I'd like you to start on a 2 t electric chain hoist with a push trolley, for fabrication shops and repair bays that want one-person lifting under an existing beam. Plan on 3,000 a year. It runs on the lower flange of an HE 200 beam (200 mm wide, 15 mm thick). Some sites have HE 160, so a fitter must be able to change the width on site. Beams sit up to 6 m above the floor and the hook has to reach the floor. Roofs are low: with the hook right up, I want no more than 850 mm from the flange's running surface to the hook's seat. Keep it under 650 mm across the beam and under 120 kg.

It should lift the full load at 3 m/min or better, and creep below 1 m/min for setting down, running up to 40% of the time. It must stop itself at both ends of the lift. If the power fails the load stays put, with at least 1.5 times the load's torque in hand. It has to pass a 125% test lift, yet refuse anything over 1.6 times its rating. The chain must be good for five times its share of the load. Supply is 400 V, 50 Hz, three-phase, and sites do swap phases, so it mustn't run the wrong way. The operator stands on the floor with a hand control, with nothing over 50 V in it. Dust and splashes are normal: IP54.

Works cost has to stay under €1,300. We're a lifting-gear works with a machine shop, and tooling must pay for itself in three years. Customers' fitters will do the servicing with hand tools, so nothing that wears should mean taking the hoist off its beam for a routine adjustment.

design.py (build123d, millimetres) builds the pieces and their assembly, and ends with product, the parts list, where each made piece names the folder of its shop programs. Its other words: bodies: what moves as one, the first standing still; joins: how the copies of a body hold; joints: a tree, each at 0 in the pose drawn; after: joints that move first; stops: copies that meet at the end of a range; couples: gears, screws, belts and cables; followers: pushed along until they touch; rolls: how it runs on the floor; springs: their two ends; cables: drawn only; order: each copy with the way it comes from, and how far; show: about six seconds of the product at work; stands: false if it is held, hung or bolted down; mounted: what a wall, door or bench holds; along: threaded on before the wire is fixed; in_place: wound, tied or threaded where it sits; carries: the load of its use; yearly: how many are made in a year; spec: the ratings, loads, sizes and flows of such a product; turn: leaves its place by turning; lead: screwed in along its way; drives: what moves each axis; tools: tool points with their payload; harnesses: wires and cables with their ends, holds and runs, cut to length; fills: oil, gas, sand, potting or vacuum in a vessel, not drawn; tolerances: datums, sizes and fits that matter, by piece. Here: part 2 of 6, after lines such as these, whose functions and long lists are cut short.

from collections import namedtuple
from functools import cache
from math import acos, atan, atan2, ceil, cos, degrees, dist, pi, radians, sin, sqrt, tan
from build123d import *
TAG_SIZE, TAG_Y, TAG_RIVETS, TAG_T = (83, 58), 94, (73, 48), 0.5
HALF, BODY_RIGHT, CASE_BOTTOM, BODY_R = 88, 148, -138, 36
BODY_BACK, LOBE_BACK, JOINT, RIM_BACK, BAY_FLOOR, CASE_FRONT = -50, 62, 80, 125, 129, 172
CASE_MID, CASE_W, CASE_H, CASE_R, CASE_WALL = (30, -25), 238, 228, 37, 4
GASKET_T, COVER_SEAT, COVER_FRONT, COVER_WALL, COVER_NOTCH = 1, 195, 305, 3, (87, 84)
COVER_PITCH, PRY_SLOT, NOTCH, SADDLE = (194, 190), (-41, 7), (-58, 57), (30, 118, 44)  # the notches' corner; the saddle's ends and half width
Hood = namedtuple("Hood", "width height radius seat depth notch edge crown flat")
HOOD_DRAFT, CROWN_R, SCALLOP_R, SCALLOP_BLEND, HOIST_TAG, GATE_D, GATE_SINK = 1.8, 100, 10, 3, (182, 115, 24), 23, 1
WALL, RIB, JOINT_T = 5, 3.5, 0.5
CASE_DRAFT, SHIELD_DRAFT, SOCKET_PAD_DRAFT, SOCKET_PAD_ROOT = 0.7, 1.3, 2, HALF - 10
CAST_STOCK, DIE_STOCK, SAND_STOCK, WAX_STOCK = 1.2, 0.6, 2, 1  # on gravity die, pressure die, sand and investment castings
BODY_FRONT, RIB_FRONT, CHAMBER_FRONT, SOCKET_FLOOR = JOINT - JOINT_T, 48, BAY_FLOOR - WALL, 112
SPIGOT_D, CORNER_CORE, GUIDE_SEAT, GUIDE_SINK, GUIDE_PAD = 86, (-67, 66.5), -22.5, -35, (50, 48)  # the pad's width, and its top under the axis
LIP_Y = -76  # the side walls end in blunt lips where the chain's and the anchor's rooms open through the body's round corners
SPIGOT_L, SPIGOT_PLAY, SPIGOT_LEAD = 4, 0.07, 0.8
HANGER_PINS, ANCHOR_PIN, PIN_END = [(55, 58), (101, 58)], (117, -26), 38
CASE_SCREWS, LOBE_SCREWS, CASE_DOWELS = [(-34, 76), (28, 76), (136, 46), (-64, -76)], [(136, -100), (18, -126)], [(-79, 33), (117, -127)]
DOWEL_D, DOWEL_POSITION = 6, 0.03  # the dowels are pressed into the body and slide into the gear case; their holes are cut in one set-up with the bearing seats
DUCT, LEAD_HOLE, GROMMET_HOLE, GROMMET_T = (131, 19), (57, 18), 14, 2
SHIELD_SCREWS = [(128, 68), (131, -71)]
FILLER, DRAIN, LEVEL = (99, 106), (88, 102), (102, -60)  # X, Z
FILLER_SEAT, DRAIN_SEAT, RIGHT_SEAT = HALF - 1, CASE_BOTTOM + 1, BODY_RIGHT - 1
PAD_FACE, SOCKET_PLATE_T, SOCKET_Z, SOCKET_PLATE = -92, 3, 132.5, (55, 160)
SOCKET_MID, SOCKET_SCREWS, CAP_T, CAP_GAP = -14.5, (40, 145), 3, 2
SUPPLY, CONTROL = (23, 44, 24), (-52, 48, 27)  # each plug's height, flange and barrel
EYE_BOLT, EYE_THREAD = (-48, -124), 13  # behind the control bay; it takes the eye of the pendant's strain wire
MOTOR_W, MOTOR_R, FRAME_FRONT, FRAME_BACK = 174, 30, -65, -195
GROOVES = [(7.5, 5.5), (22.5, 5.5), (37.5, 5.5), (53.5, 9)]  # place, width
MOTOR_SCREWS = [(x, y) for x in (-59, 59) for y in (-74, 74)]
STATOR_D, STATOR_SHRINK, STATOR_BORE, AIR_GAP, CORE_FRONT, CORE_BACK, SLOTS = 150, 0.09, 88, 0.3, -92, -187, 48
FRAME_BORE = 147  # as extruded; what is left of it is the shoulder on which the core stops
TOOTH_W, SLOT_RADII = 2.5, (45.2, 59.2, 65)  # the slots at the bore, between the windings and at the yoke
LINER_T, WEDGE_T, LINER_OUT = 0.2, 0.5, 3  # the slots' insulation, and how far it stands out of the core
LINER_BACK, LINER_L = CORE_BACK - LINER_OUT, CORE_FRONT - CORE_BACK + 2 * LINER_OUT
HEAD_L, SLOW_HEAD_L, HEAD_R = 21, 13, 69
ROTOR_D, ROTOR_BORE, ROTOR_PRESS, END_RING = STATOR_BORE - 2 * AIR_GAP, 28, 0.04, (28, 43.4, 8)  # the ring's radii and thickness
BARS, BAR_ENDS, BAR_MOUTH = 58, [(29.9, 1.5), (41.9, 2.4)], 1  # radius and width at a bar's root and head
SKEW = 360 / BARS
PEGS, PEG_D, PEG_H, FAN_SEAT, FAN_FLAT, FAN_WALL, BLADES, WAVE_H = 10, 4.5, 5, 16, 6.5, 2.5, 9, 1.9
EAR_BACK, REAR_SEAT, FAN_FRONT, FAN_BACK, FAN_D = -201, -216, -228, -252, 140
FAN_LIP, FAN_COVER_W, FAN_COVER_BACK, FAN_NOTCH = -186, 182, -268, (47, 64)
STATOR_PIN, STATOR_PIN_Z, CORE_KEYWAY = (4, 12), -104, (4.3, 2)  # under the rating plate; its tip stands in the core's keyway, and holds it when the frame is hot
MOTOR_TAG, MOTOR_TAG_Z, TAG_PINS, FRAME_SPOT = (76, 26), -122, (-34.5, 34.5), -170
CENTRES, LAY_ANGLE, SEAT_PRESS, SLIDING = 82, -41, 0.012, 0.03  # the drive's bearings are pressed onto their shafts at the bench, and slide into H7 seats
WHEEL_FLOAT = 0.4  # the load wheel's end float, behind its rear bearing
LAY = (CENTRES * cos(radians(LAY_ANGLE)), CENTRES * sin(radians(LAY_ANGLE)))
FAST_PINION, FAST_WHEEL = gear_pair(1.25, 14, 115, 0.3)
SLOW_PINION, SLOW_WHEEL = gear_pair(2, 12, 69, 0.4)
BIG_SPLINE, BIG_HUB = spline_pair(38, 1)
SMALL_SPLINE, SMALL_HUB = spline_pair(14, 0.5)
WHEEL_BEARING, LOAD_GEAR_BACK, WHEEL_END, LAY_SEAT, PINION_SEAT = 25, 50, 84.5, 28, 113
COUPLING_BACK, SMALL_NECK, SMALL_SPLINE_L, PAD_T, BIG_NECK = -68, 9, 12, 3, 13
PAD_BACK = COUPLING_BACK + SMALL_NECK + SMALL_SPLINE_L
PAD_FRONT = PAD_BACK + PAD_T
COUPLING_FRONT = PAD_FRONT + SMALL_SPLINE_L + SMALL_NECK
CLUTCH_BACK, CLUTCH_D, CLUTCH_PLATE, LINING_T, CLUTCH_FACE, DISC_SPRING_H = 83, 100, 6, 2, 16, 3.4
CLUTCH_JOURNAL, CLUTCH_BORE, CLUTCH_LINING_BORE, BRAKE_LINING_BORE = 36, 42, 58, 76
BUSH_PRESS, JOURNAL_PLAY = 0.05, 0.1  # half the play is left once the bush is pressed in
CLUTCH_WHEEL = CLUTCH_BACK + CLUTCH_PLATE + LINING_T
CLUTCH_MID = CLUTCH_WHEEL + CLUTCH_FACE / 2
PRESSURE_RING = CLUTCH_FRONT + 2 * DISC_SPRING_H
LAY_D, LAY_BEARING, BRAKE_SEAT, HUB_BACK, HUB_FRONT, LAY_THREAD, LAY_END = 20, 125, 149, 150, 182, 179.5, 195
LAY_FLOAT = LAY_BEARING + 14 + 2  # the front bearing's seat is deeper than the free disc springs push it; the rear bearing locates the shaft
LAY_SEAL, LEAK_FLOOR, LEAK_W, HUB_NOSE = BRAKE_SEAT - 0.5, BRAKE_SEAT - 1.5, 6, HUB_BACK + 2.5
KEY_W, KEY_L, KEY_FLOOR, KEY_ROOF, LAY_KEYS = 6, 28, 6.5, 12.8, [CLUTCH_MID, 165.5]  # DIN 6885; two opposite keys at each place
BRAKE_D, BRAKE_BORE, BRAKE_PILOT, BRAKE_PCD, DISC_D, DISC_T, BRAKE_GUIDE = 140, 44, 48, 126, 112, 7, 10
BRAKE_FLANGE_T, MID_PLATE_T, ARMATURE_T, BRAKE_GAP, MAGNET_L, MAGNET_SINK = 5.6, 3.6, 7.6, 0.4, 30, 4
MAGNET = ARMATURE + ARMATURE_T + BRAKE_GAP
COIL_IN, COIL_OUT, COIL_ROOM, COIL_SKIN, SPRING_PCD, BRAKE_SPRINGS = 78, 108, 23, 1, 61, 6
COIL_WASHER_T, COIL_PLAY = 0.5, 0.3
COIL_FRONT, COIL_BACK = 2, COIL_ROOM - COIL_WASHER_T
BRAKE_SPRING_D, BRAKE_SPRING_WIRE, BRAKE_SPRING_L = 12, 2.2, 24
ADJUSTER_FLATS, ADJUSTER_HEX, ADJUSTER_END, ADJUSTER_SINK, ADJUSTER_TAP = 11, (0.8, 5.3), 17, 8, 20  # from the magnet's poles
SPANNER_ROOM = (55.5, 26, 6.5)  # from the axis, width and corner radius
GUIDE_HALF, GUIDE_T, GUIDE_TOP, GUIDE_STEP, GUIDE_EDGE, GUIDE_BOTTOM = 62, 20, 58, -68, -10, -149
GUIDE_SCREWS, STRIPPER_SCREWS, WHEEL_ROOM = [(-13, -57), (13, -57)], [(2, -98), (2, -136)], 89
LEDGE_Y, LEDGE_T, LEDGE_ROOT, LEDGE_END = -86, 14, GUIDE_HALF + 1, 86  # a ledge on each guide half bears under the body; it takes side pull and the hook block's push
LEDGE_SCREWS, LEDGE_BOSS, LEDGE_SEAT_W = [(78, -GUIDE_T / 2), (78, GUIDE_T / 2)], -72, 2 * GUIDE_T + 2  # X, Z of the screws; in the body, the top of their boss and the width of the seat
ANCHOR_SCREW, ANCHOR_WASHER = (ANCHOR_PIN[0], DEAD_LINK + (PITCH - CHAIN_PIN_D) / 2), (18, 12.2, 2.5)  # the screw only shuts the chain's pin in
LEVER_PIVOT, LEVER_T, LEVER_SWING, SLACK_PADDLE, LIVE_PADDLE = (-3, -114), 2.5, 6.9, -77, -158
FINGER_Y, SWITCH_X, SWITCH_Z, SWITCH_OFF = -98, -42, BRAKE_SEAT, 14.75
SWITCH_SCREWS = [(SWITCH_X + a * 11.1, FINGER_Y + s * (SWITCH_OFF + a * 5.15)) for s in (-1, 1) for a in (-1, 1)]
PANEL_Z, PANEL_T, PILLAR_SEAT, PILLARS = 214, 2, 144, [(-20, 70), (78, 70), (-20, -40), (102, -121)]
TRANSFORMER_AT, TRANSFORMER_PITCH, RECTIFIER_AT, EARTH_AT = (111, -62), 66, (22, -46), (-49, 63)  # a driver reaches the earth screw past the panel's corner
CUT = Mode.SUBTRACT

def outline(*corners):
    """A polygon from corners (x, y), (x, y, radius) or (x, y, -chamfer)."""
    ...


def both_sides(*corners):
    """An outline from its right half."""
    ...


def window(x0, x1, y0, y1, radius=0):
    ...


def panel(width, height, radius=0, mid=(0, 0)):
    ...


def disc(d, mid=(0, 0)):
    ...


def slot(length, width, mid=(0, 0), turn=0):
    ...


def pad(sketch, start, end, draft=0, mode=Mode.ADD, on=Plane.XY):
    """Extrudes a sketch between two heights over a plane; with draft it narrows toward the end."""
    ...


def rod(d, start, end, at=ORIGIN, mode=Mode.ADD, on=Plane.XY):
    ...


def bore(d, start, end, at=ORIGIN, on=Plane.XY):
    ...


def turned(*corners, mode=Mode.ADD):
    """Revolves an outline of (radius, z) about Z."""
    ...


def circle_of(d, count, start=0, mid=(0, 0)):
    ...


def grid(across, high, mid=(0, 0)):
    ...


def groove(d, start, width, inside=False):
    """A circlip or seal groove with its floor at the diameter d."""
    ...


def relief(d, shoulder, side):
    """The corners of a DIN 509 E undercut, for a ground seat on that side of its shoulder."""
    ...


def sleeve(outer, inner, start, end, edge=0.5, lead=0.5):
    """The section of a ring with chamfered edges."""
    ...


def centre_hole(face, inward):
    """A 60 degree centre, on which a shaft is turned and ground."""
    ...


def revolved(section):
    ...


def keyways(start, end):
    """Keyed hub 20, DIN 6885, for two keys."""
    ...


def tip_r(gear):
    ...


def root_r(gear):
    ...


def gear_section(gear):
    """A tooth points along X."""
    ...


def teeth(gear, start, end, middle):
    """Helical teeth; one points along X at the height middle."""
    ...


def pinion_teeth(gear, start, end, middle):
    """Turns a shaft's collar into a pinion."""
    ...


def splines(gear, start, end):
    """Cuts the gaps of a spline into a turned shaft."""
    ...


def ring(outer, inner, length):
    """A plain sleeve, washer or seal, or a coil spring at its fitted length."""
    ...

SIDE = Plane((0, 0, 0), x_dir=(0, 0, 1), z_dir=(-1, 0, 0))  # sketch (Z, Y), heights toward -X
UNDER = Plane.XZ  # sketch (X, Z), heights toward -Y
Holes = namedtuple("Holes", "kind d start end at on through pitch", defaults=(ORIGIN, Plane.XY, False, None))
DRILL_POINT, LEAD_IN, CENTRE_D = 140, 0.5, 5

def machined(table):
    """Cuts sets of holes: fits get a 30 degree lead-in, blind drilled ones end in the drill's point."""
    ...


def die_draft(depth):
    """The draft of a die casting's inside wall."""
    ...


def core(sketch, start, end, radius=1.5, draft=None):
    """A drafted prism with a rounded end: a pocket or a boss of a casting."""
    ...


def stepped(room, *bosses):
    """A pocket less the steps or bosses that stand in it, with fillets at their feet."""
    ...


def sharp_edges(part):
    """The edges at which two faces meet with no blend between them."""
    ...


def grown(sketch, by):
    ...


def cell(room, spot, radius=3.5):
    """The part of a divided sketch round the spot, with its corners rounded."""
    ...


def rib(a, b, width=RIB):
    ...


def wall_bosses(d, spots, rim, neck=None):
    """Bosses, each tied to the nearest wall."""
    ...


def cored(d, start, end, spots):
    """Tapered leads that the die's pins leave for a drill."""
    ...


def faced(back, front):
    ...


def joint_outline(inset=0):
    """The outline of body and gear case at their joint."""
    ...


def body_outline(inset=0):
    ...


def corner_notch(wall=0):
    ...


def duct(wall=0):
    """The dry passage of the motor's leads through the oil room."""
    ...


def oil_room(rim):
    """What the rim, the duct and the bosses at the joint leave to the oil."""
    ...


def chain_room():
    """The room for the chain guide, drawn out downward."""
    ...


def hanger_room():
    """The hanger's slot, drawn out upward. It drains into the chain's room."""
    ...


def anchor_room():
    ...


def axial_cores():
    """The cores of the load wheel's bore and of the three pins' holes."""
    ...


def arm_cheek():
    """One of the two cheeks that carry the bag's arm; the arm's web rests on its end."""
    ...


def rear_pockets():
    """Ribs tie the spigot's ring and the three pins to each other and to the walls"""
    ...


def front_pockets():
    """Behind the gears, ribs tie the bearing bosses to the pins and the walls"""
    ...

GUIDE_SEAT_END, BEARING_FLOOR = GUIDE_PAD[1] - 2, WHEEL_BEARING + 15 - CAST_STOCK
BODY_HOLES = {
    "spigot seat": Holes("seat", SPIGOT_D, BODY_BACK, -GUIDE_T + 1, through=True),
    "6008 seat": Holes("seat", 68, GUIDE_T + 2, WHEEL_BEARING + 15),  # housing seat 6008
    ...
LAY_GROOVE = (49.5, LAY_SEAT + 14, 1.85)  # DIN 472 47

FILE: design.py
@cache
def body_casting():
    front, back, (left, right, half) = BODY_FRONT + CAST_STOCK, BODY_BACK - CAST_STOCK, SADDLE
    lobe = joint_outline(4) - [body_outline(-2), *wall_bosses(14, LOBE_SCREWS + CASE_DOWELS[1:], joint_outline()), *wall_bosses(16, [LEVER_PIVOT], joint_outline(), RIB),
                               *[rib((x, -HALF), (x, CASE_BOTTOM)) for x in (42, 88)], rib(LOBE_SCREWS[0], SHIELD_SCREWS[1])]
    with BuildPart() as part:
        pad(joint_outline(), front, LOBE_BACK, 0.5)
        pad(body_outline(), front, back, 0.5)
        pad(window(left, right, -half, half, 8), -HALF + 3, -HALF - 5, 5, on=UNDER)  # saddle over the hanger's pins
        pad(slot(44, 22, (52, 4), 90), HALF - 3, HALF + 1.5, 15, on=SIDE)
        add([arm_cheek(), arm_cheek().mirror(Plane.XY)])
        add(SIDE * core(window(-9, 4, -39, 10, 2), HALF + 1, HALF - 3, 1, 5), mode=CUT)
        add(SIDE * core(window(back - 4, BODY_BACK + 3, *PRY_SLOT, 2), HALF + 1, HALF - 3, 1, 7), mode=CUT)
        add(UNDER * core(window(-HALF - 10, NOTCH[0] + 1, -24, 22, 4), -HALF - 1, -NOTCH[1], 2), mode=CUT)
        add(core(corner_notch(), front, JOINT - 5, 1), mode=CUT)
        # cored rooms and holes
        pad(window(-26, 28, LIP_Y, LIP_Y + 15, 2), HALF - 9, HALF - 3, 3, on=SIDE)
        add([chain_room(), hanger_room(), anchor_room()], mode=CUT)
        add([UNDER * core(window(left + 6, right - 6, s * 15, s * (half - 6), 4), -HALF - 5, -HALF + 1) for s in (-1, 1)], mode=CUT)
        add([core(cell(lobe, (x, -105)), LOBE_BACK, BODY_FRONT - WALL) for x in (25, 65, 110)], mode=CUT)
        add([core(duct(), front, 3), core(disc(14, CORNER_CORE), JOINT - 5, 27)], mode=CUT)
        pad(disc(15, DUCT), 3, -3, 4, CUT)
        pad(disc(62 - 2 * CAST_STOCK), RIB_FRONT, BEARING_FLOOR, 3.3, CUT)
        add([core(disc(47 - 2 * CAST_STOCK, LAY), RIB_FRONT, LAY_SEAT + CAST_STOCK), core(disc(38, LAY), LAY_SEAT + 2, LAY_SEAT - 1, 1), *axial_cores()], mode=CUT)
        cored(4.6, back, BODY_BACK + 16, MOTOR_SCREWS + SHIELD_SCREWS)
        cored(8.4, back, GUIDE_SINK - CAST_STOCK, GUIDE_SCREWS + [ANCHOR_SCREW])
        add(rear_pockets() + front_pockets(), mode=CUT)
    return part.part


def guide_seat():
    return panel(GUIDE_PAD[0] + 20, 20, 9, (0, GUIDE_SEAT + 10))


def make_body():
    with BuildPart() as part:
        add(body_casting())
        faced(BODY_BACK, BODY_FRONT)
        machined(BODY_HOLES)
        bore(LAY_GROOVE[0], LAY_GROOVE[1], sum(LAY_GROOVE[1:]), [LAY])
        pad(guide_seat(), GUIDE_SEAT_END, HALF, mode=CUT, on=UNDER)
        pad(window(GUIDE_HALF, ANCHOR_PIN[0], -LEDGE_SEAT_W / 2, LEDGE_SEAT_W / 2), -LEDGE_Y, HALF, mode=CUT, on=UNDER)
    return part.part


def make_joint_gasket():
    with BuildPart() as part:
        with BuildSketch():
            add(joint_outline())
            add([corner_notch(), duct(), oil_room(joint_outline(WALL))], mode=CUT)
            with Locations(*CASE_SCREWS, *LOBE_SCREWS, *CASE_DOWELS):
                Circle(3.3, mode=CUT)
            with Locations(LEVER_PIVOT):
                Circle(4.5, mode=CUT)
        extrude(amount=JOINT_T)
    return part.part


PINION_BOSS, COVER_SCREWS, SCREW_SEAT = (PINION_SEAT - 4.5, PINION_SEAT + 23), grid(*COVER_PITCH, CASE_MID), BAY_FLOOR - 0.5
CASE_GROOVES = [(37, PINION_SEAT - 1.6, 1.6), (37, PINION_SEAT + 11, 1.6)]  # DIN 472 35
BRAKE_BOSSES = circle_of(BRAKE_PCD, 4, 0, LAY)
BAY_BOSSES = [(15, BRAKE_SEAT, BRAKE_BOSSES), (12, PILLAR_SEAT, [*PILLARS, EARTH_AT]), (9.5, SWITCH_Z, SWITCH_SCREWS)]
LEAK_WAY = [(LAY[0], LAY[1] - r) for r in (16, 34)]  # what the layshaft's seal weeps runs down behind the brake's flange, clear of the linings
CASE_HOLES = {
    "6204 seat": Holes("seat", 47, CHAMBER_FRONT, LAY_FLOAT, [LAY]),  # housing seat 6204, H7; the ring slides as the clutch is set
    "6202 seat": Holes("seat", 35, *PINION_BOSS, through=True),  # housing seat 6202
    "case screws": Holes("drill", 6.6, JOINT, BAY_FLOOR, CASE_SCREWS + LOBE_SCREWS, through=True),
    "dowels": Holes("ream", DOWEL_D + SLIDING, JOINT, JOINT + 11, CASE_DOWELS),
    "limit shaft": Holes("ream", 8, BAY_FLOOR, BAY_FLOOR - 14, [LEVER_PIVOT], through=True),
    "limit shaft's relief": Holes("drill", 9, JOINT, BAY_FLOOR - 14, [LEVER_PIVOT]),
    "seal seat": Holes("seat", 40, BRAKE_SEAT + 3, LAY_FLOAT, [LAY], through=True),
    "screw seats": Holes("recess", 11, BAY_FLOOR + 1, SCREW_SEAT, CASE_SCREWS + LOBE_SCREWS),
    "cover screws": Holes("tap", 6, CASE_FRONT, CASE_FRONT - 15, COVER_SCREWS),
    "brake screws": Holes("tap", 6, BRAKE_SEAT, BRAKE_SEAT - 16.5, BRAKE_BOSSES),
    "pillars and earth": Holes("tap", 5, PILLAR_SEAT, PILLAR_SEAT - 9.5, [*PILLARS, EARTH_AT]),
    "switch screws": Holes("tap", 3, SWITCH_Z, SWITCH_Z - 7, SWITCH_SCREWS),
    "filler seat": Holes("recess", 24, -HALF - 1, -FILLER_SEAT, [FILLER], UNDER),
    "filler": Holes("tap", 16, -FILLER_SEAT, -FILLER_SEAT + 13, [FILLER], UNDER, True, 1.5),
    "drain seat": Holes("recess", 16, -CASE_BOTTOM, -DRAIN_SEAT, [DRAIN], UNDER),
    "drain": Holes("tap", 10, -DRAIN_SEAT, -DRAIN_SEAT - 10, [DRAIN], UNDER, True, 1),
    "level seat": Holes("recess", 16, -BODY_RIGHT, -RIGHT_SEAT, [LEVEL], SIDE),
    "level plug": Holes("tap", 10, -RIGHT_SEAT, -RIGHT_SEAT + 10, [LEVEL], SIDE, True, 1),
    "eye bolt": Holes("tap", 6, RIM_BACK, RIM_BACK + EYE_THREAD + 2, [EYE_BOLT]),
    "sockets": Holes("recess", 30, -PAD_FACE, HALF - 9, [(SOCKET_Z, SUPPLY[0]), (SOCKET_Z, CONTROL[0])], SIDE, True),
    "plate screws": Holes("tap", 5, -PAD_FACE, -PAD_FACE - 9.5, grid(*SOCKET_SCREWS, (SOCKET_Z, SOCKET_MID)), SIDE)}


def gear_chamber():
    """The oil room of the gear case, with pads for the plugs, and the bosses that stand in it"""
    pads = [panel(28, 24, 4, (FILLER[0], HALF)), panel(20, 16, 3, (DRAIN[0], CASE_BOTTOM)), panel(16, 20, 3, (BODY_RIGHT, LEVEL[1]))]
    room = core(cell(oil_room(joint_outline(WALL)) - pads, (0, 0), 4), JOINT - CAST_STOCK, CHAMBER_FRONT, 2)
    room = stepped(room, core(window(-120, -32, -120, 120), BAY_FLOOR, SOCKET_FLOOR - WALL, 4))
    return stepped(room, core(disc(47), BAY_FLOOR, PINION_BOSS[0], 1))


def control_bay():
    """The room under the cover, with the ribbed bosses of brake, bearings and switches"""
    rim = panel(CASE_W, CASE_H, CASE_R, CASE_MID)
    room = core(cell(grown(rim, -CASE_WALL) - wall_bosses(14, COVER_SCREWS, rim), (0, 0), 4), CASE_FRONT + CAST_STOCK, BAY_FLOOR)
    bosses = [core(disc(59, LAY), CHAMBER_FRONT, BRAKE_SEAT + CAST_STOCK, 1), core(disc(47), CHAMBER_FRONT, PINION_BOSS[1], 1), core(disc(13, EYE_BOLT), CHAMBER_FRONT, RIM_BACK + EYE_THREAD + 7, 1),
              *[core(disc(d, spot), CHAMBER_FRONT, top + CAST_STOCK, 0.5) for d, top, spots in BAY_BOSSES for spot in spots]]
    ribs = [core(rib(LAY, spot, WALL), CHAMBER_FRONT, BRAKE_SEAT - 5, 1.2) for spot in BRAKE_BOSSES]
    return stepped(room, *bosses) - ribs - core(disc(BRAKE_PILOT + 3, LAY), BRAKE_SEAT, BRAKE_SEAT + 3, 0.5)


def socket_pad():
    return panel(SOCKET_PLATE[0] + 3, SOCKET_PLATE[1] + 3, 7, (SOCKET_Z, SOCKET_MID))


@cache
def gear_case_casting():
    back, front = JOINT - CAST_STOCK, CASE_FRONT + CAST_STOCK
    with BuildPart() as part:
        pad(socket_pad(), SOCKET_PAD_ROOT, CAST_STOCK - PAD_FACE, SOCKET_PAD_DRAFT, on=SIDE)
        split(bisect_by=SIDE.offset(SOCKET_PAD_ROOT).shift_origin((-SOCKET_PAD_ROOT, 0, RIM_BACK + 1)).rotated((0, 2, 0)))
        pad(panel(CASE_W, CASE_H, CASE_R, CASE_MID), front, RIM_BACK, CASE_DRAFT)
        pad(joint_outline(), RIM_BACK, back, CASE_DRAFT)
        add(core(corner_notch(), back, JOINT + 8, 1), mode=CUT)
        # cored rooms and holes
        add([core(window(-82, -38, -68, 48, 6), BAY_FLOOR, SOCKET_FLOOR), core(disc(14, CORNER_CORE), JOINT + 8, CHAMBER_FRONT)], mode=CUT)
        pad(duct(), back, BAY_FLOOR + 2, 1.4, CUT)
        pad(disc(47 - 2 * CAST_STOCK, LAY), CHAMBER_FRONT, LAY_FLOAT - CAST_STOCK, 2.5, CUT)
        pad(disc(40 - 2 * CAST_STOCK, LAY), BRAKE_SEAT + 3, LAY_FLOAT - CAST_STOCK, 2.5, CUT)
        for face in PINION_BOSS:
            pad(disc(35 - 2 * CAST_STOCK), face, sum(PINION_BOSS) / 2, 2.5, CUT)
        add([gear_chamber(), control_bay()], mode=CUT)
    return part.part


def make_gear_case():
    with BuildPart() as part:
        add(gear_case_casting())
        faced(JOINT, CASE_FRONT)
        split(bisect_by=SIDE.offset(-PAD_FACE), keep=Keep.BOTTOM)
        # seats and holes
        pad(disc(60, LAY) - disc(BRAKE_PILOT - SPIGOT_PLAY, LAY), BRAKE_SEAT, BRAKE_SEAT + 4, mode=CUT)
        for d, top, spots in BAY_BOSSES:
            bore(d, top, top + 2, spots)
        machined(CASE_HOLES)
        pad(rib(*LEAK_WAY, LEAK_W), LEAK_FLOOR, BRAKE_SEAT + 4, mode=CUT)
        for sizes in CASE_GROOVES:
            groove(*sizes, inside=True)
    return part.part


def hood(sizes, wall=0):
    """A cover's body from its rim at Z = 0, with a crowned front and a scallop at each corner; with wall, the room in it."""
    x, y, top = sizes.width / 2 - wall, sizes.height / 2 - wall, sizes.depth - wall
    with BuildPart() as part:
        pad(panel(2 * x, 2 * y, sizes.radius - wall), 0, top, HOOD_DRAFT)
        pad(both_sides((y + 1, 0), (y + 1, top - sizes.crown), (sizes.flat, top, CROWN_R - wall)), -sizes.width, sizes.width, mode=Mode.INTERSECT, on=Plane.YZ)
        fillet([edge for edge in part.edges() if edge.bounding_box().min.Z > 1 and (abs(edge.center().X) > 1 or abs(edge.center().Y) > y - sizes.edge)], sizes.edge - wall)
        skin = part.part.shell()
        scallops = [window(a * (sizes.notch[0] - wall), a * sizes.width, b * (sizes.notch[1] - wall), b * sizes.height, SCALLOP_R + wall) for a, b in grid(2, 2)]
        add([core(scallop, sizes.depth + 1, sizes.seat - wall, 1 + wall, 0.8) for scallop in scallops], mode=CUT)
        fillet([edge for edge in part.edges(Select.NEW) if skin.distance_to(edge @ 0.5) < 1e-3], SCALLOP_BLEND - wall / 2)
    return part.part


COVER_RIM = CASE_FRONT + GASKET_T
CONTROL_HOOD = Hood(CASE_W, CASE_H, CASE_R, COVER_SEAT - COVER_RIM, COVER_FRONT - COVER_RIM, COVER_NOTCH, edge=22, crown=8, flat=68)


def make_control_cover():
    seat, top = CONTROL_HOOD.seat, CONTROL_HOOD.depth
    with BuildPart() as part:
        add(hood(CONTROL_HOOD))
        add(hood(CONTROL_HOOD, COVER_WALL), mode=CUT)
        pad(grown(panel(*HOIST_TAG), 1), top, top - TAG_T, 30, CUT)
        pad(disc(GATE_D + 14), top - TAG_T, top - COVER_WALL - GATE_SINK, 30)  # the sprue is cut off in a dimple under the rating plate
        pad(disc(GATE_D + 4), top - TAG_T, top - TAG_T - GATE_SINK, 30, CUT)
        for spot in grid(*COVER_PITCH):
            pad(disc(15, spot), seat - 1, 0, 2)
            pad(disc(8, spot), 0, seat, 1.8, CUT)
    return part.part


def make_cover_gasket():
    with BuildPart() as part:
        pad(panel(CASE_W, CASE_H, CASE_R), 0, GASKET_T)
        pad(panel(CASE_W - 2 * CASE_WALL, CASE_H - 2 * CASE_WALL, CASE_R - CASE_WALL), 0, GASKET_T, mode=CUT)
        rod(21, 0, GASKET_T, grid(*COVER_PITCH))
        bore(6.6, 0, GASKET_T, grid(*COVER_PITCH))
    return part.part


def make_hoist_rating_plate():
    with BuildPart() as part:
        pad(panel(*HOIST_TAG), 0, TAG_T)
    return part.part


# ---------------------------------------------------------------- motor
SHIELD_HOLES = {
    "6008 seat": Holes("seat", 68, -GUIDE_T - 1, -WHEEL_BEARING - 15 - WHEEL_FLOAT),  # housing seat 6008
    "6204 seat": Holes("seat", 47, COUPLING_BACK - 15, COUPLING_BACK),  # housing seat 6204
    "screw holes": Holes("drill", 9, FRAME_FRONT, BODY_BACK, MOTOR_SCREWS + SHIELD_SCREWS, through=True),
    "anchor screw": Holes("tap", 12, FRAME_FRONT, BODY_BACK, [ANCHOR_SCREW], through=True),
    "grommet seat": Holes("recess", 20, BODY_BACK - WALL - 2, BODY_BACK - GROMMET_T, [LEAD_HOLE]),
    "lead hole": Holes("drill", GROMMET_HOLE, BODY_BACK, BODY_BACK - WALL, [LEAD_HOLE], through=True)}


def spigot(d, face, end):
    """Machines a spigot that stands on a face, with its lead-in."""
    out, r = (2 if end > face else -2), (d - SPIGOT_PLAY) / 2
    turned((r, face), (2 * MOTOR_W, face), (2 * MOTOR_W, end + out), (r - 12, end + out), (r - 12, end), (r, end, -SPIGOT_LEAD), mode=CUT)


def shield_outline():
    half = MOTOR_W / 2
    return outline((-half, half, BODY_R - 3), (-half, -half, MOTOR_R), (BODY_RIGHT - 1, -half, MOTOR_R), (BODY_RIGHT - 1, half, BODY_R - 1))


def shield_pockets():
    """The mouths of the pockets between the ribs: four under the motor frame, then three beside it"""
    half, rim = MOTOR_W / 2, shield_outline()
    room = grown(rim, -CASE_WALL) - [disc(STATOR_D + 3.4), *wall_bosses(17, MOTOR_SCREWS + SHIELD_SCREWS, rim), disc(24, ANCHOR_SCREW), rib((half - 2, -half), (half - 2, half)),
                                     rib(ANCHOR_SCREW, SHIELD_SCREWS[1]), rib(ANCHOR_SCREW, (half - 2, ANCHOR_SCREW[1])), rib((half - 2, 0), (BODY_RIGHT, 0)),
                                     *[rib((0, 0), spot) for spot in MOTOR_SCREWS]]
    return [cell(room, spot, 2.8) for spot in (*circle_of(STATOR_D + 9, 4), (115, 30), (115, -20), (100, -70))]


@cache
def motor_shield_casting():
    front, back, hub = BODY_BACK + CAST_STOCK, FRAME_FRONT - CAST_STOCK, COUPLING_BACK - 15
    floor, lip, nose = BODY_BACK - CASE_WALL, back - SPIGOT_L, -GUIDE_T - 1 + CAST_STOCK
    with BuildPart() as part:
        pad(shield_outline(), front, back, SHIELD_DRAFT)
        # spigots, hub and pockets
        add([core(mouth, back, floor) for mouth in shield_pockets()], mode=CUT)
        turned((0, back), (STATOR_D / 2 + 1.4, back), (STATOR_D / 2 + 1.1, lip), (0, lip))
        turned((27.5, lip), (STATOR_D / 2 - 4, lip), (STATOR_D / 2 - 4.8, floor, 2), (29, floor, 2), mode=CUT)
        turned((0, lip), (27.5, lip), (27.2, hub, 1), (0, hub))
        turned((0, front - 1), (SPIGOT_D / 2 + 6, front - 1), (SPIGOT_D / 2 + 6, front), (SPIGOT_D / 2 + 1.7, front, 2), (SPIGOT_D / 2 + 1.1, nose), (0, nose))
        add([core(rib(*[circle_of(d, 1, 60 * k + 48)[0] for d in (54, STATOR_D - 8)], CASE_WALL), BODY_BACK - 1, FRAME_FRONT + 1, 1) for k in range(6)])
        turned((0, nose), (34 - CAST_STOCK, nose), (32.2, -BEARING_FLOOR), (31.2, -BEARING_FLOOR - 2), (30.8, BODY_BACK + 2, 3), (24.5, BODY_BACK - 1, 3), (23.5, COUPLING_BACK + 4, 1.5),
               (20.3, COUPLING_BACK + 4), (20, COUPLING_BACK - CAST_STOCK), (21.7, COUPLING_BACK - CAST_STOCK - 1), (23.5 - CAST_STOCK, hub), (0, hub), mode=CUT)
        cored(7, back, floor, MOTOR_SCREWS + SHIELD_SCREWS + [ANCHOR_SCREW])
    return part.part


def make_motor_shield():
    with BuildPart() as part:
        add(motor_shield_casting())
        pad(window(-HALF - 4, 3 - HALF, *PRY_SLOT, 3), BODY_BACK - 4, BODY_BACK + 1, mode=CUT)
        # spigots, seats and holes
        spigot(SPIGOT_D, BODY_BACK, -GUIDE_T - 1)
        spigot(STATOR_D, FRAME_FRONT, FRAME_FRONT - SPIGOT_L)
        machined(SHIELD_HOLES)
    return part.part


def frame_section(bore_d):
    half = MOTOR_W / 2
    with BuildSketch() as section:
        RectangleRounded(MOTOR_W, MOTOR_W, MOTOR_R)
        Circle(bore_d / 2, mode=CUT)
        for place, width in GROOVES:
            depth = min(half - sqrt((STATOR_D / 2 + 5) ** 2 - place ** 2), 15)
            sides = (0, 180) if width > 6 else (0, 90, 180, 270)
            with Locations(*[Rot(0, 0, a) * Pos(half, s * place) for a in sides for s in (-1, 1)]):
                RectangleRounded(2 * depth, width, 2, mode=CUT)
        with Locations(*MOTOR_SCREWS):
            Circle(7, mode=CUT)
    return section.sketch


FRAME_LEAD, FRAME_STEP = 0.8, FRAME_BACK + SPIGOT_L + 0.5
FRAME_SEATS = [  # for the end shield's spigot, and for the core and the motor shield's spigot
    (STATOR_D / 2 + FRAME_LEAD, FRAME_BACK), (STATOR_D / 2, FRAME_BACK + FRAME_LEAD), (STATOR_D / 2, FRAME_STEP), (FRAME_BORE / 2, FRAME_STEP),
    (FRAME_BORE / 2, CORE_BACK), (STATOR_D / 2, CORE_BACK), (STATOR_D / 2, FRAME_FRONT - FRAME_LEAD), (STATOR_D / 2 + FRAME_LEAD, FRAME_FRONT)]
FRAME_HOLES = {
    "spot face": Holes("recess", 11, MOTOR_W / 2, MOTOR_W / 2 - 16, [(FRAME_SPOT, GROOVES[-1][0])], SIDE),
    "stator pin": Holes("drill", STATOR_PIN[0], MOTOR_W / 2, STATOR_D / 2 - 1, [(STATOR_PIN_Z, 0)], SIDE, True),
    "plate pins": Holes("drill", 2.5, MOTOR_W / 2, MOTOR_W / 2 - 7, [(MOTOR_TAG_Z + x, 0) for x in TAG_PINS], SIDE)}


def make_motor_frame():
    with BuildPart() as part:
        pad(frame_section(FRAME_BORE), FRAME_BACK, FRAME_FRONT)
        turned((0, FRAME_BACK), *FRAME_SEATS, (0, FRAME_FRONT), mode=CUT)
        machined(FRAME_HOLES)
    return part.part


def make_motor_rating_plate():
    with BuildPart() as part:
        pad(panel(*MOTOR_TAG, 1), 0, TAG_T)
        bore(2.8, 0, TAG_T, [(x, 0) for x in TAG_PINS])
    return part.part


END_SHIELD_BORE = [  # housing seat 6203; the ring slides against a wave washer
    (20 + LEAD_IN, REAR_SEAT + 13), (20, REAR_SEAT + 12), (20, REAR_SEAT - WAVE_H), (FAN_SEAT / 2 + 0.5, REAR_SEAT - WAVE_H), (FAN_SEAT / 2 + 0.5, REAR_SEAT - 7)]
EAR_HOLES = {"screw holes": Holes("drill", 9, FRAME_BACK, EAR_BACK, MOTOR_SCREWS, through=True)}


@cache
def end_shield_casting():
    face, lip, floor = FRAME_BACK + DIE_STOCK, FRAME_BACK + SPIGOT_L + DIE_STOCK, REAR_SEAT - WAVE_H
    with BuildPart() as part:  # the air passes between its ears into the frame's grooves
        turned((0, REAR_SEAT - 7), (22, REAR_SEAT - 7), (76, REAR_SEAT, 4), (78, face), (STATOR_D / 2 + 0.7, face, 0.8), (STATOR_D / 2 + 0.4, lip), (0, lip))
        add([core(rib((0.7 * x, 0.7 * y), (x, y), 19), face, EAR_BACK, 1, 3) for x, y in MOTOR_SCREWS])
        turned((0, lip), (HEAD_R + 3.6, lip), (HEAD_R + 2.9, REAR_SEAT + 3.5, 2), (25.2, REAR_SEAT - 2.5, 3), (24.5, REAR_SEAT + 13, 1), (19.7, REAR_SEAT + 13), (19, floor + DIE_STOCK, 0.8),
               (16, floor + DIE_STOCK), (15.5, floor - 1, 0.8), (0, floor - 1), mode=CUT)
    return part.part


def make_end_shield():
    with BuildPart() as part:
        add(end_shield_casting())
        spigot(STATOR_D, FRAME_BACK, FRAME_BACK + SPIGOT_L)
        turned((0, REAR_SEAT + 13), *END_SHIELD_BORE, (0, REAR_SEAT - 7), mode=CUT)
        machined(EAR_HOLES)
    return part.part


FAN_HOOD = Hood(FAN_COVER_W, FAN_COVER_W, MOTOR_R + 3, FAN_LIP - EAR_BACK + COVER_WALL, FAN_LIP - FAN_COVER_BACK, FAN_NOTCH, edge=12, crown=3, flat=56)


def make_fan_cover():
    seat, depth, draft = FAN_HOOD.seat, FAN_HOOD.depth, die_draft(COVER_WALL)
    with BuildPart() as part:
        add(hood(FAN_HOOD))
        add(hood(FAN_HOOD, COVER_WALL), mode=CUT)
        for spot in MOTOR_SCREWS:
            pad(disc(9, spot), seat - COVER_WALL, seat, -draft, CUT)
        with BuildSketch(Plane.XY.offset(depth)):  # grille
            with GridLocations(62, 11, 2, 9):
                SlotOverall(56, 6)
        extrude(amount=-2 * COVER_WALL, taper=draft, mode=CUT)
    return part.part


def slot_side(radius, inset=0):
    """A point on a stator slot's side, or so far inside it."""
    return radius, pi * radius / SLOTS - TOOTH_W / 2 - inset


def stator_slot(inner, outer, inset=0, *corner):
    (_, narrow), (_, wide) = slot_side(inner, inset), slot_side(outer, inset)
    return outline((inner, -narrow), (outer, -wide, *corner), (outer, wide, *corner), (inner, narrow))


def stator_slots(section, start, end, mode=Mode.ADD):
    with BuildSketch(Plane.XY.offset(start)) as slots:
        with PolarLocations(0, SLOTS):
            add(section)
    extrude(slots.sketch, end - start, mode=mode)


def make_stator_core(stock=0):
    (width, depth), section = CORE_KEYWAY, stator_slot(SLOT_RADII[0], SLOT_RADII[2]) + panel(4, 2, 0, (STATOR_BORE / 2, 0))
    with BuildPart() as part:
        rod(STATOR_D + STATOR_SHRINK + 2 * stock, CORE_BACK, CORE_FRONT)
        bore(STATOR_BORE - 2 * stock, CORE_BACK, CORE_FRONT)
        stator_slots(section, CORE_BACK, CORE_FRONT, CUT)
        pad(window(-STATOR_D, depth - STATOR_D / 2, -width / 2, width / 2, 0.2), CORE_BACK, CORE_FRONT, mode=CUT)
    return part.part

def make_slot_liner():
    mouth, _, floor = SLOT_RADII
    outside = stator_slot(mouth - 1, floor, 0, 2 * LINER_T)
    with BuildPart() as part:
        pad(outside - grown(outside, -LINER_T) - window(0, mouth, -5, 5), LINER_BACK, LINER_BACK + LINER_L)
    return part.part


def slot_strip(radius, thickness):
    with BuildPart() as part:
        pad(panel(2 * slot_side(radius, LINER_T)[1], LINER_L), 0, thickness)
    return part.part


def make_slot_separator():
    return slot_strip(SLOT_RADII[1], LINER_T)  # between the two windings


def make_slot_wedge():
    return slot_strip(SLOT_RADII[0], WEDGE_T)


def winding(inner, outer, head_r, head_l):
    with BuildPart() as part:
        stator_slots(stator_slot(inner, outer, LINER_T), LINER_BACK, LINER_BACK + LINER_L)
        for face, s in ((CORE_FRONT, 1), (CORE_BACK, -1)):
            turned((inner, face + LINER_OUT * s), (head_r, face + LINER_OUT * s), (head_r, face + s * head_l, 3), (inner, face + s * head_l, 2))
    return part.part


def make_stator_winding():
    return winding(SLOT_RADII[1] + LINER_T, SLOT_RADII[2] - 1.5 * LINER_T, HEAD_R, HEAD_L)  # 4 poles


def make_slow_winding():
    return winding(SLOT_RADII[0] + WEDGE_T, SLOT_RADII[1], SLOT_RADII[1] - 1, SLOW_HEAD_L)  # 16 poles; its heads leave room for the insulation between the windings


def rotor_slots(stock=0):
    """Deep, tapered and half open."""
    (root, narrow), (head, wide) = BAR_ENDS
    mouth, rim = BAR_MOUTH / 2, ROTOR_D / 2 + stock
    neck, lip = head + sqrt((wide / 2) ** 2 - mouth ** 2), sqrt(rim ** 2 - mouth ** 2)
    with BuildSketch() as one:
        with BuildLine():
            for s in (-1, 1):
                Line((root, s * narrow / 2), (head, s * wide / 2))
                RadiusArc((head, s * wide / 2), (neck, s * mouth), s * wide / 2)
                Line((neck, s * mouth), (lip, s * mouth))
            ThreePointArc((root, -narrow / 2), (root - narrow / 2, 0), (root, narrow / 2))
            ThreePointArc((lip, -mouth), (rim, 0), (lip, mouth))
        make_face()
    return [Rot(0, 0, 360 * k / BARS) * one.face() for k in range(BARS)]


def skewed(face):
    """It turns by one bar's pitch along the core."""
    return Solid.extrude_linear_with_rotation(Pos(0, 0, CORE_BACK) * face, (0, 0, CORE_BACK), (0, 0, CORE_FRONT - CORE_BACK), SKEW)


def make_rotor_core(stock=0):
    with BuildPart() as part:
        rod(ROTOR_D + 2 * stock, CORE_BACK, CORE_FRONT)
        bore(ROTOR_BORE - 2 * stock, CORE_BACK, CORE_FRONT)
        add([skewed(room) for room in rotor_slots(1)], mode=CUT)
    return part.part


def end_rings():
    inner, outer, high = END_RING
    with BuildPart() as part:
        for face, s in ((CORE_FRONT, 1), (CORE_BACK, -1)):
            turned((inner, face), (outer, face), (outer - 0.5, face + s * high, 1), (inner + 1, face + s * high, 1))
            for spot in circle_of(inner + outer, PEGS):  # they are cut back on the heavy side to balance the rotor
                pad(disc(PEG_D, spot), face + s * high, face + s * (high + PEG_H), 3)
    return part.part


def make_rotor_cage():
    with BuildPart() as part:
        add(end_rings())
        add([skewed(bar) for bar in rotor_slots()])
    return part.part


ROTOR_END, FAN_GROOVE = FAN_BACK - 4, (15.2, FAN_BACK - 1.1, 1.1)  # DIN 471 16
ROTOR_SHAFT = [  # shaft seats 6203 and 6204
    (0, ROTOR_END), ((FAN_SEAT - SLIDING) / 2, ROTOR_END, -1), ((FAN_SEAT - SLIDING) / 2, REAR_SEAT - 1.5), ((17 + SEAT_PRESS) / 2, REAR_SEAT),
    *relief(17 + SEAT_PRESS, REAR_SEAT + 12, -1), (11.5, REAR_SEAT + 12, -0.5), (11.5, CORE_BACK - 10), ((ROTOR_BORE + ROTOR_PRESS) / 2, CORE_BACK - 1),
    *relief(ROTOR_BORE + ROTOR_PRESS, CORE_FRONT, -1), (16, CORE_FRONT, -0.5), (16, CORE_FRONT + 6), (13, COUPLING_BACK - 14),
    *relief(20 + SEAT_PRESS, COUPLING_BACK - 14, 1), ((20 + SEAT_PRESS) / 2, COUPLING_BACK, -0.8), (root_r(SMALL_SPLINE) - 0.2, COUPLING_BACK, 0.8),
    (root_r(SMALL_SPLINE) - 0.2, COUPLING_BACK + SMALL_NECK - 2), (tip_r(SMALL_SPLINE), COUPLING_BACK + SMALL_NECK), (tip_r(SMALL_SPLINE), PAD_BACK, -1), (0, PAD_BACK)]


def make_rotor_shaft():
    with BuildPart() as part:
        turned(*ROTOR_SHAFT)
        groove(*FAN_GROOVE)
        centre_hole(ROTOR_END, 1)
        centre_hole(PAD_BACK, -1)
        splines(SMALL_SPLINE, COUPLING_BACK + 2, PAD_BACK)
        pad(window(FAN_FLAT, FAN_SEAT, -FAN_SEAT, FAN_SEAT), ROTOR_END, FAN_FRONT, mode=CUT)
    return part.part


def fan_bore():
    return disc(FAN_SEAT + 0.4) & window(-FAN_SEAT, FAN_FLAT + 0.2, -FAN_SEAT, FAN_SEAT)


def make_fan():
    with BuildPart() as part:  # its straight blades blow in both directions of turning
        pad(disc(FAN_D), FAN_FRONT, FAN_FRONT - FAN_WALL, 2)
        pad(disc(FAN_SEAT + 2 * FAN_WALL + 1), FAN_FRONT, FAN_BACK, 1)
        for k in range(BLADES):
            pad(Rot(0, 0, 360 * (k + 0.5) / BLADES) * window(9, FAN_D / 2 - 2, -1.1, 1.1), FAN_FRONT - 1, FAN_BACK + 1, 1)
        roots = part.faces().filter_by(Plane.XY).sort_by(Axis.Z)[-2].inner_wires()[0].edges()
        at_hub = [edge for edge in sharp_edges(part.part) if edge.length > FAN_SEAT and dist(tuple(edge.center())[:2], (0, 0)) < FAN_SEAT and not edge.is_closed]
        fillet(roots + at_hub, FAN_WALL / 2)
        pad(fan_bore(), FAN_FRONT, FAN_BACK, 0.5, CUT)
    return part.part


# ---------------------------------------------------------------- gearing and clutch
COUPLING = sleeve(24, 2 * root_r(SMALL_HUB), COUPLING_BACK, COUPLING_FRONT - 0.3, lead=0.3)


def make_coupling():
    with BuildPart() as part:
        turned(*COUPLING)
        pad(gear_section(SMALL_HUB), COUPLING_BACK, COUPLING_FRONT, mode=CUT)
    return part.part


def make_coupling_pad():
    with BuildPart() as part:
        rod(11, 0, PAD_T)
    return part.part


PINION_BACK, PINION_JOURNAL, PINION_END, PINION_GROOVE = CLUTCH_WHEEL - 2, JOINT - 6, PINION_SEAT + 14.5, (14.3, PINION_SEAT + 11, 1.1)  # DIN 471 15
PINION_SHAFT = [  # shaft seat 6202
    (0, PAD_FRONT), (tip_r(SMALL_SPLINE), PAD_FRONT, -1), (tip_r(SMALL_SPLINE), COUPLING_FRONT - SMALL_NECK), (root_r(SMALL_SPLINE) - 0.2, COUPLING_FRONT - SMALL_NECK + 2),
    (root_r(SMALL_SPLINE) - 0.2, COUPLING_FRONT, 0.6), (7.3, COUPLING_FRONT), (7.3, PINION_JOURNAL - 1), (7.5, PINION_JOURNAL), *relief(15, PINION_BACK, -1),
    (tip_r(FAST_PINION), PINION_BACK), (tip_r(FAST_PINION), PINION_SEAT), *relief(15 + SEAT_PRESS, PINION_SEAT, 1), ((15 + SEAT_PRESS) / 2, PINION_END, -0.8), (0, PINION_END)]


def make_pinion_shaft():
    with BuildPart() as part:
        turned(*PINION_SHAFT)
        groove(*PINION_GROOVE)
        centre_hole(PAD_FRONT, 1)
        centre_hole(PINION_END, -1)
        splines(SMALL_SPLINE, PAD_FRONT, COUPLING_FRONT - 2)
        pinion_teeth(FAST_PINION, PINION_BACK, PINION_SEAT, CLUTCH_MID)
    return part.part


CLUTCH_RIM = [(CLUTCH_BORE / 2, CLUTCH_WHEEL, -0.8), (tip_r(FAST_WHEEL), CLUTCH_WHEEL), (tip_r(FAST_WHEEL), CLUTCH_WHEEL + CLUTCH_FACE), (CLUTCH_BORE / 2, CLUTCH_WHEEL + CLUTCH_FACE, -0.8)]


def chamfered_bore(d, start, end, lead):
    turned((0, start), (d / 2 + lead, start), (d / 2, start + lead), (d / 2, end - lead), (d / 2 + lead, end), (0, end), mode=CUT)


def make_clutch_wheel():
    with BuildPart() as part:
        teeth(FAST_WHEEL, CLUTCH_WHEEL, CLUTCH_WHEEL + CLUTCH_FACE, CLUTCH_MID)
        chamfered_bore(CLUTCH_BORE, CLUTCH_WHEEL, CLUTCH_WHEEL + CLUTCH_FACE, -CLUTCH_RIM[0][2])
    return part.part


LAYSHAFT = [  # shaft seat 6204, keyed shaft 20, M20 x 1; the clutch nut presses the disc springs through all that slides on the shaft
    (0, LAY_SEAT), ((LAY_D + SEAT_PRESS) / 2, LAY_SEAT, -0.8), *relief(LAY_D + SEAT_PRESS, LAY_SEAT + 14, -1),
    (tip_r(SLOW_PINION), LAY_SEAT + 14), (tip_r(SLOW_PINION), CLUTCH_BACK), *relief(LAY_D - SLIDING, CLUTCH_BACK, 1), ((LAY_D - SLIDING) / 2, LAY_END, -1), (0, LAY_END)]


def make_layshaft():
    with BuildPart() as part:
        turned(*LAYSHAFT)
        centre_hole(LAY_SEAT, 1)
        centre_hole(LAY_END, -1)
        for middle in LAY_KEYS:
            for s in (-1, 1):
                pad(slot(KEY_L, KEY_W, (0, middle), 90), s * KEY_FLOOR, s * LAY_D, mode=CUT, on=Plane.YZ)
        pinion_teeth(SLOW_PINION, LAY_SEAT + 14, CLUTCH_BACK, (LOAD_GEAR_BACK + JOINT) / 2)
    return part.part


LOAD_RIM = [(root_r(BIG_HUB), LOAD_GEAR_BACK, -0.5), (tip_r(SLOW_WHEEL), LOAD_GEAR_BACK), (tip_r(SLOW_WHEEL), JOINT), (root_r(BIG_HUB), JOINT, -0.5)]
LOAD_WEBS = [[(27.5, face - 3 * s), (30, face + 9 * s, 4), (57, face + 9 * s, 4), (59.5, face - 3 * s)] for face, s in ((LOAD_GEAR_BACK, 1), (JOINT, -1))]  # as forged


def make_load_gear():
    with BuildPart() as part:
        teeth(SLOW_WHEEL, LOAD_GEAR_BACK, JOINT, (LOAD_GEAR_BACK + JOINT) / 2)
        for recess in LOAD_WEBS:
            turned(*recess, mode=CUT)
        chamfered_bore(2 * root_r(BIG_HUB), LOAD_GEAR_BACK, JOINT, -LOAD_RIM[0][2])
        pad(gear_section(BIG_HUB), LOAD_GEAR_BACK, JOINT, mode=CUT)
    return part.part


CLUTCH_HUB_L = CLUTCH_MID - CLUTCH_BACK - 1  # the two hubs close by 2 as the linings wear
CLUTCH_HUB = [(LAY_D / 2, 0, -0.5), (CLUTCH_D / 2, 0, -0.5), (CLUTCH_D / 2, CLUTCH_PLATE, -0.3), ((CLUTCH_JOURNAL - JOURNAL_PLAY) / 2, CLUTCH_PLATE, 0.8),
              ((CLUTCH_JOURNAL - JOURNAL_PLAY) / 2, CLUTCH_HUB_L, -0.5), (LAY_D / 2, CLUTCH_HUB_L, -0.5)]


def make_clutch_hub():
    with BuildPart() as part:
        turned(*CLUTCH_HUB)
        keyways(0, CLUTCH_HUB_L)
    return part.part


def make_clutch_lining():
    return ring(CLUTCH_D - 1, CLUTCH_LINING_BORE, LINING_T)


CLUTCH_BUSH = sleeve(CLUTCH_BORE + BUSH_PRESS, CLUTCH_JOURNAL, 0, CLUTCH_FACE)


def make_clutch_bush():
    return revolved(CLUTCH_BUSH)


SPRING_NECK = PRESSURE_RING - 5.5  # it centres the disc springs
PRESSURE_COLLAR = [(LAY_D / 2, SPRING_NECK, -0.3), (12.6, SPRING_NECK, -0.5), (12.6, PRESSURE_RING), (15.5, PRESSURE_RING, -0.3), (15.5, LAY_BEARING, -1.5), (LAY_D / 2, LAY_BEARING, -0.3)]


def make_pressure_ring():
    return revolved(PRESSURE_COLLAR)


SEAL_SLEEVE, SLEEVE_GROOVE = sleeve(25, LAY_D, LAY_BEARING + 14, HUB_BACK, 0.6, 0.5), (22.4, HUB_BACK - 4.5, 2)  # for an O-ring 20 x 1.5


def make_seal_sleeve():
    with BuildPart() as part:
        turned(*SEAL_SLEEVE)
        groove(*SLEEVE_GROOVE, inside=True)
    return part.part


# ---------------------------------------------------------------- brake, on the load's side of the clutch
BRAKE_HUB = [  # its nose follows the sleeve into the seal as the clutch is taken up; the vee between them sheds oil
    (LAY_D / 2, HUB_BACK, -0.5), (12.5, HUB_BACK, -0.6), (12.5, HUB_NOSE, 0.5), (tip_r(BIG_SPLINE), HUB_NOSE, -1.8), (tip_r(BIG_SPLINE), HUB_FRONT, -1.8), (LAY_D / 2, HUB_FRONT, -0.5)]
BRAKE_SCREWS = circle_of(BRAKE_PCD, 4, 45)


def make_brake_hub():
    with BuildPart() as part:
        turned(*BRAKE_HUB)
        splines(BIG_SPLINE, HUB_BACK, HUB_FRONT)
        keyways(HUB_BACK, HUB_FRONT)
    return part.part


FLANGE_HOLES = {"pilot": Holes("seat", BRAKE_PILOT, 0, BRAKE_FLANGE_T, through=True), "screw holes": Holes("drill", 6.6, 0, BRAKE_FLANGE_T, BRAKE_SCREWS, through=True)}


def make_brake_flange():
    with BuildPart() as part:
        rod(BRAKE_D, 0, BRAKE_FLANGE_T)
        machined(FLANGE_HOLES)
    return part.part


def sliding_plate(thickness):
    """Its four notches slide on the brake's sleeves, which take the torque."""
    with BuildPart() as part:
        with BuildSketch():
            Circle(BRAKE_D / 2)
            Circle(BRAKE_BORE / 2, mode=CUT)
            with PolarLocations(BRAKE_PCD / 2 + 5, 4, 45):
                SlotCenterToCenter(10, BRAKE_GUIDE + 0.3, mode=CUT)
        extrude(amount=thickness)
    return part.part


def make_brake_middle_plate():
    return sliding_plate(MID_PLATE_T)


def make_brake_armature():
    return sliding_plate(ARMATURE_T)


def make_brake_disc():
    with BuildPart() as part:
        rod(DISC_D, 0, DISC_T - 2 * LINING_T)
        pad(gear_section(BIG_HUB), 0, DISC_T, mode=CUT)
    return part.part


def make_brake_lining():
    return ring(DISC_D, BRAKE_LINING_BORE, LINING_T)


BRAKE_SLEEVE = sleeve(BRAKE_GUIDE, 6.4, BRAKE_SEAT + BRAKE_FLANGE_T - MAGNET, ADJUSTER_END, 0.3, 0.2)
ADJUSTER_GROOVE = (8.6, ADJUSTER_HEX[1], 2)  # run-out of the M10 x 1


def make_brake_sleeve():
    """It is screwed into the magnet to set the air gap, and locked by the screw through it."""
    with BuildPart() as part:
        turned(*BRAKE_SLEEVE)
        pad(hexagon(ADJUSTER_FLATS) - disc(BRAKE_GUIDE - 1), *ADJUSTER_HEX)
        groove(*ADJUSTER_GROOVE)
    return part.part


MAGNET_RING, COIL_LEADS = sleeve(BRAKE_D, BRAKE_BORE, 0, MAGNET_L), 15
MAGNET_HOLES = {
    "spring pockets": Holes("recess", BRAKE_SPRING_D + 0.5, 0, BRAKE_SPRING_L - BRAKE_GAP, circle_of(SPRING_PCD, BRAKE_SPRINGS)),
    "sleeve threads": Holes("tap", BRAKE_GUIDE, ADJUSTER_SINK, ADJUSTER_TAP, BRAKE_SCREWS, pitch=1),
    "screw holes": Holes("drill", 6.6, MAGNET_L - MAGNET_SINK, ADJUSTER_TAP, BRAKE_SCREWS, through=True),
    "lead hole": Holes("drill", 8, BRAKE_D / 2, COIL_OUT / 2 - 1, [(COIL_LEADS, 0)], SIDE, through=True)}


def spanner_rooms():
    """Sleeves and screws are turned from the side, under the wired panel."""
    floor, width, radius = SPANNER_ROOM
    return [Rot(0, 0, 45 + 90 * k) * window(floor, BRAKE_D / 2 + 9, -width / 2, width / 2, radius) for k in range(4)]


def make_brake_magnet():
    with BuildPart() as part:
        turned(*MAGNET_RING)
        turned((COIL_IN / 2, 0), (COIL_OUT / 2, 0), (COIL_OUT / 2, COIL_ROOM), (COIL_IN / 2, COIL_ROOM), mode=CUT)
        for room in spanner_rooms():
            pad(room, 0, ADJUSTER_SINK, mode=CUT)
            pad(room, MAGNET_L - MAGNET_SINK, MAGNET_L, mode=CUT)
        machined(MAGNET_HOLES)
    return part.part


COIL_SECTION = [(COIL_IN / 2 + COIL_SKIN, COIL_BACK), (COIL_IN / 2 + COIL_SKIN, COIL_FRONT), (COIL_OUT / 2 - COIL_SKIN, COIL_FRONT, 1), (COIL_OUT / 2 - COIL_SKIN, COIL_BACK)]


def make_coil_former():
    """The coil is wound on it; it centres the coil on the inner pole."""
    return ring(COIL_IN + 2 * COIL_SKIN, COIL_IN + COIL_PLAY, COIL_BACK - COIL_FRONT)


def make_coil_washer():
    """It insulates the coil from the groove's floor."""
    return ring(COIL_OUT - COIL_PLAY, COIL_IN + COIL_PLAY, COIL_WASHER_T)


def make_brake_coil():
    return revolved(COIL_SECTION)


def make_coil_potting():
    with BuildPart() as part:
        turned(*COIL_SECTION[2:], (COIL_OUT / 2, COIL_BACK), (COIL_OUT / 2, 0.5), (COIL_IN / 2, 0.5), (COIL_IN / 2, COIL_FRONT))
        bore(6, COIL_OUT / 2 - 2 * COIL_SKIN, BRAKE_D / 2, [(COIL_LEADS, 0)], SIDE)  # the leads' room
    return part.part


def make_brake_spring():
    return ring(BRAKE_SPRING_D, BRAKE_SPRING_D - 2 * BRAKE_SPRING_WIRE, BRAKE_SPRING_L)
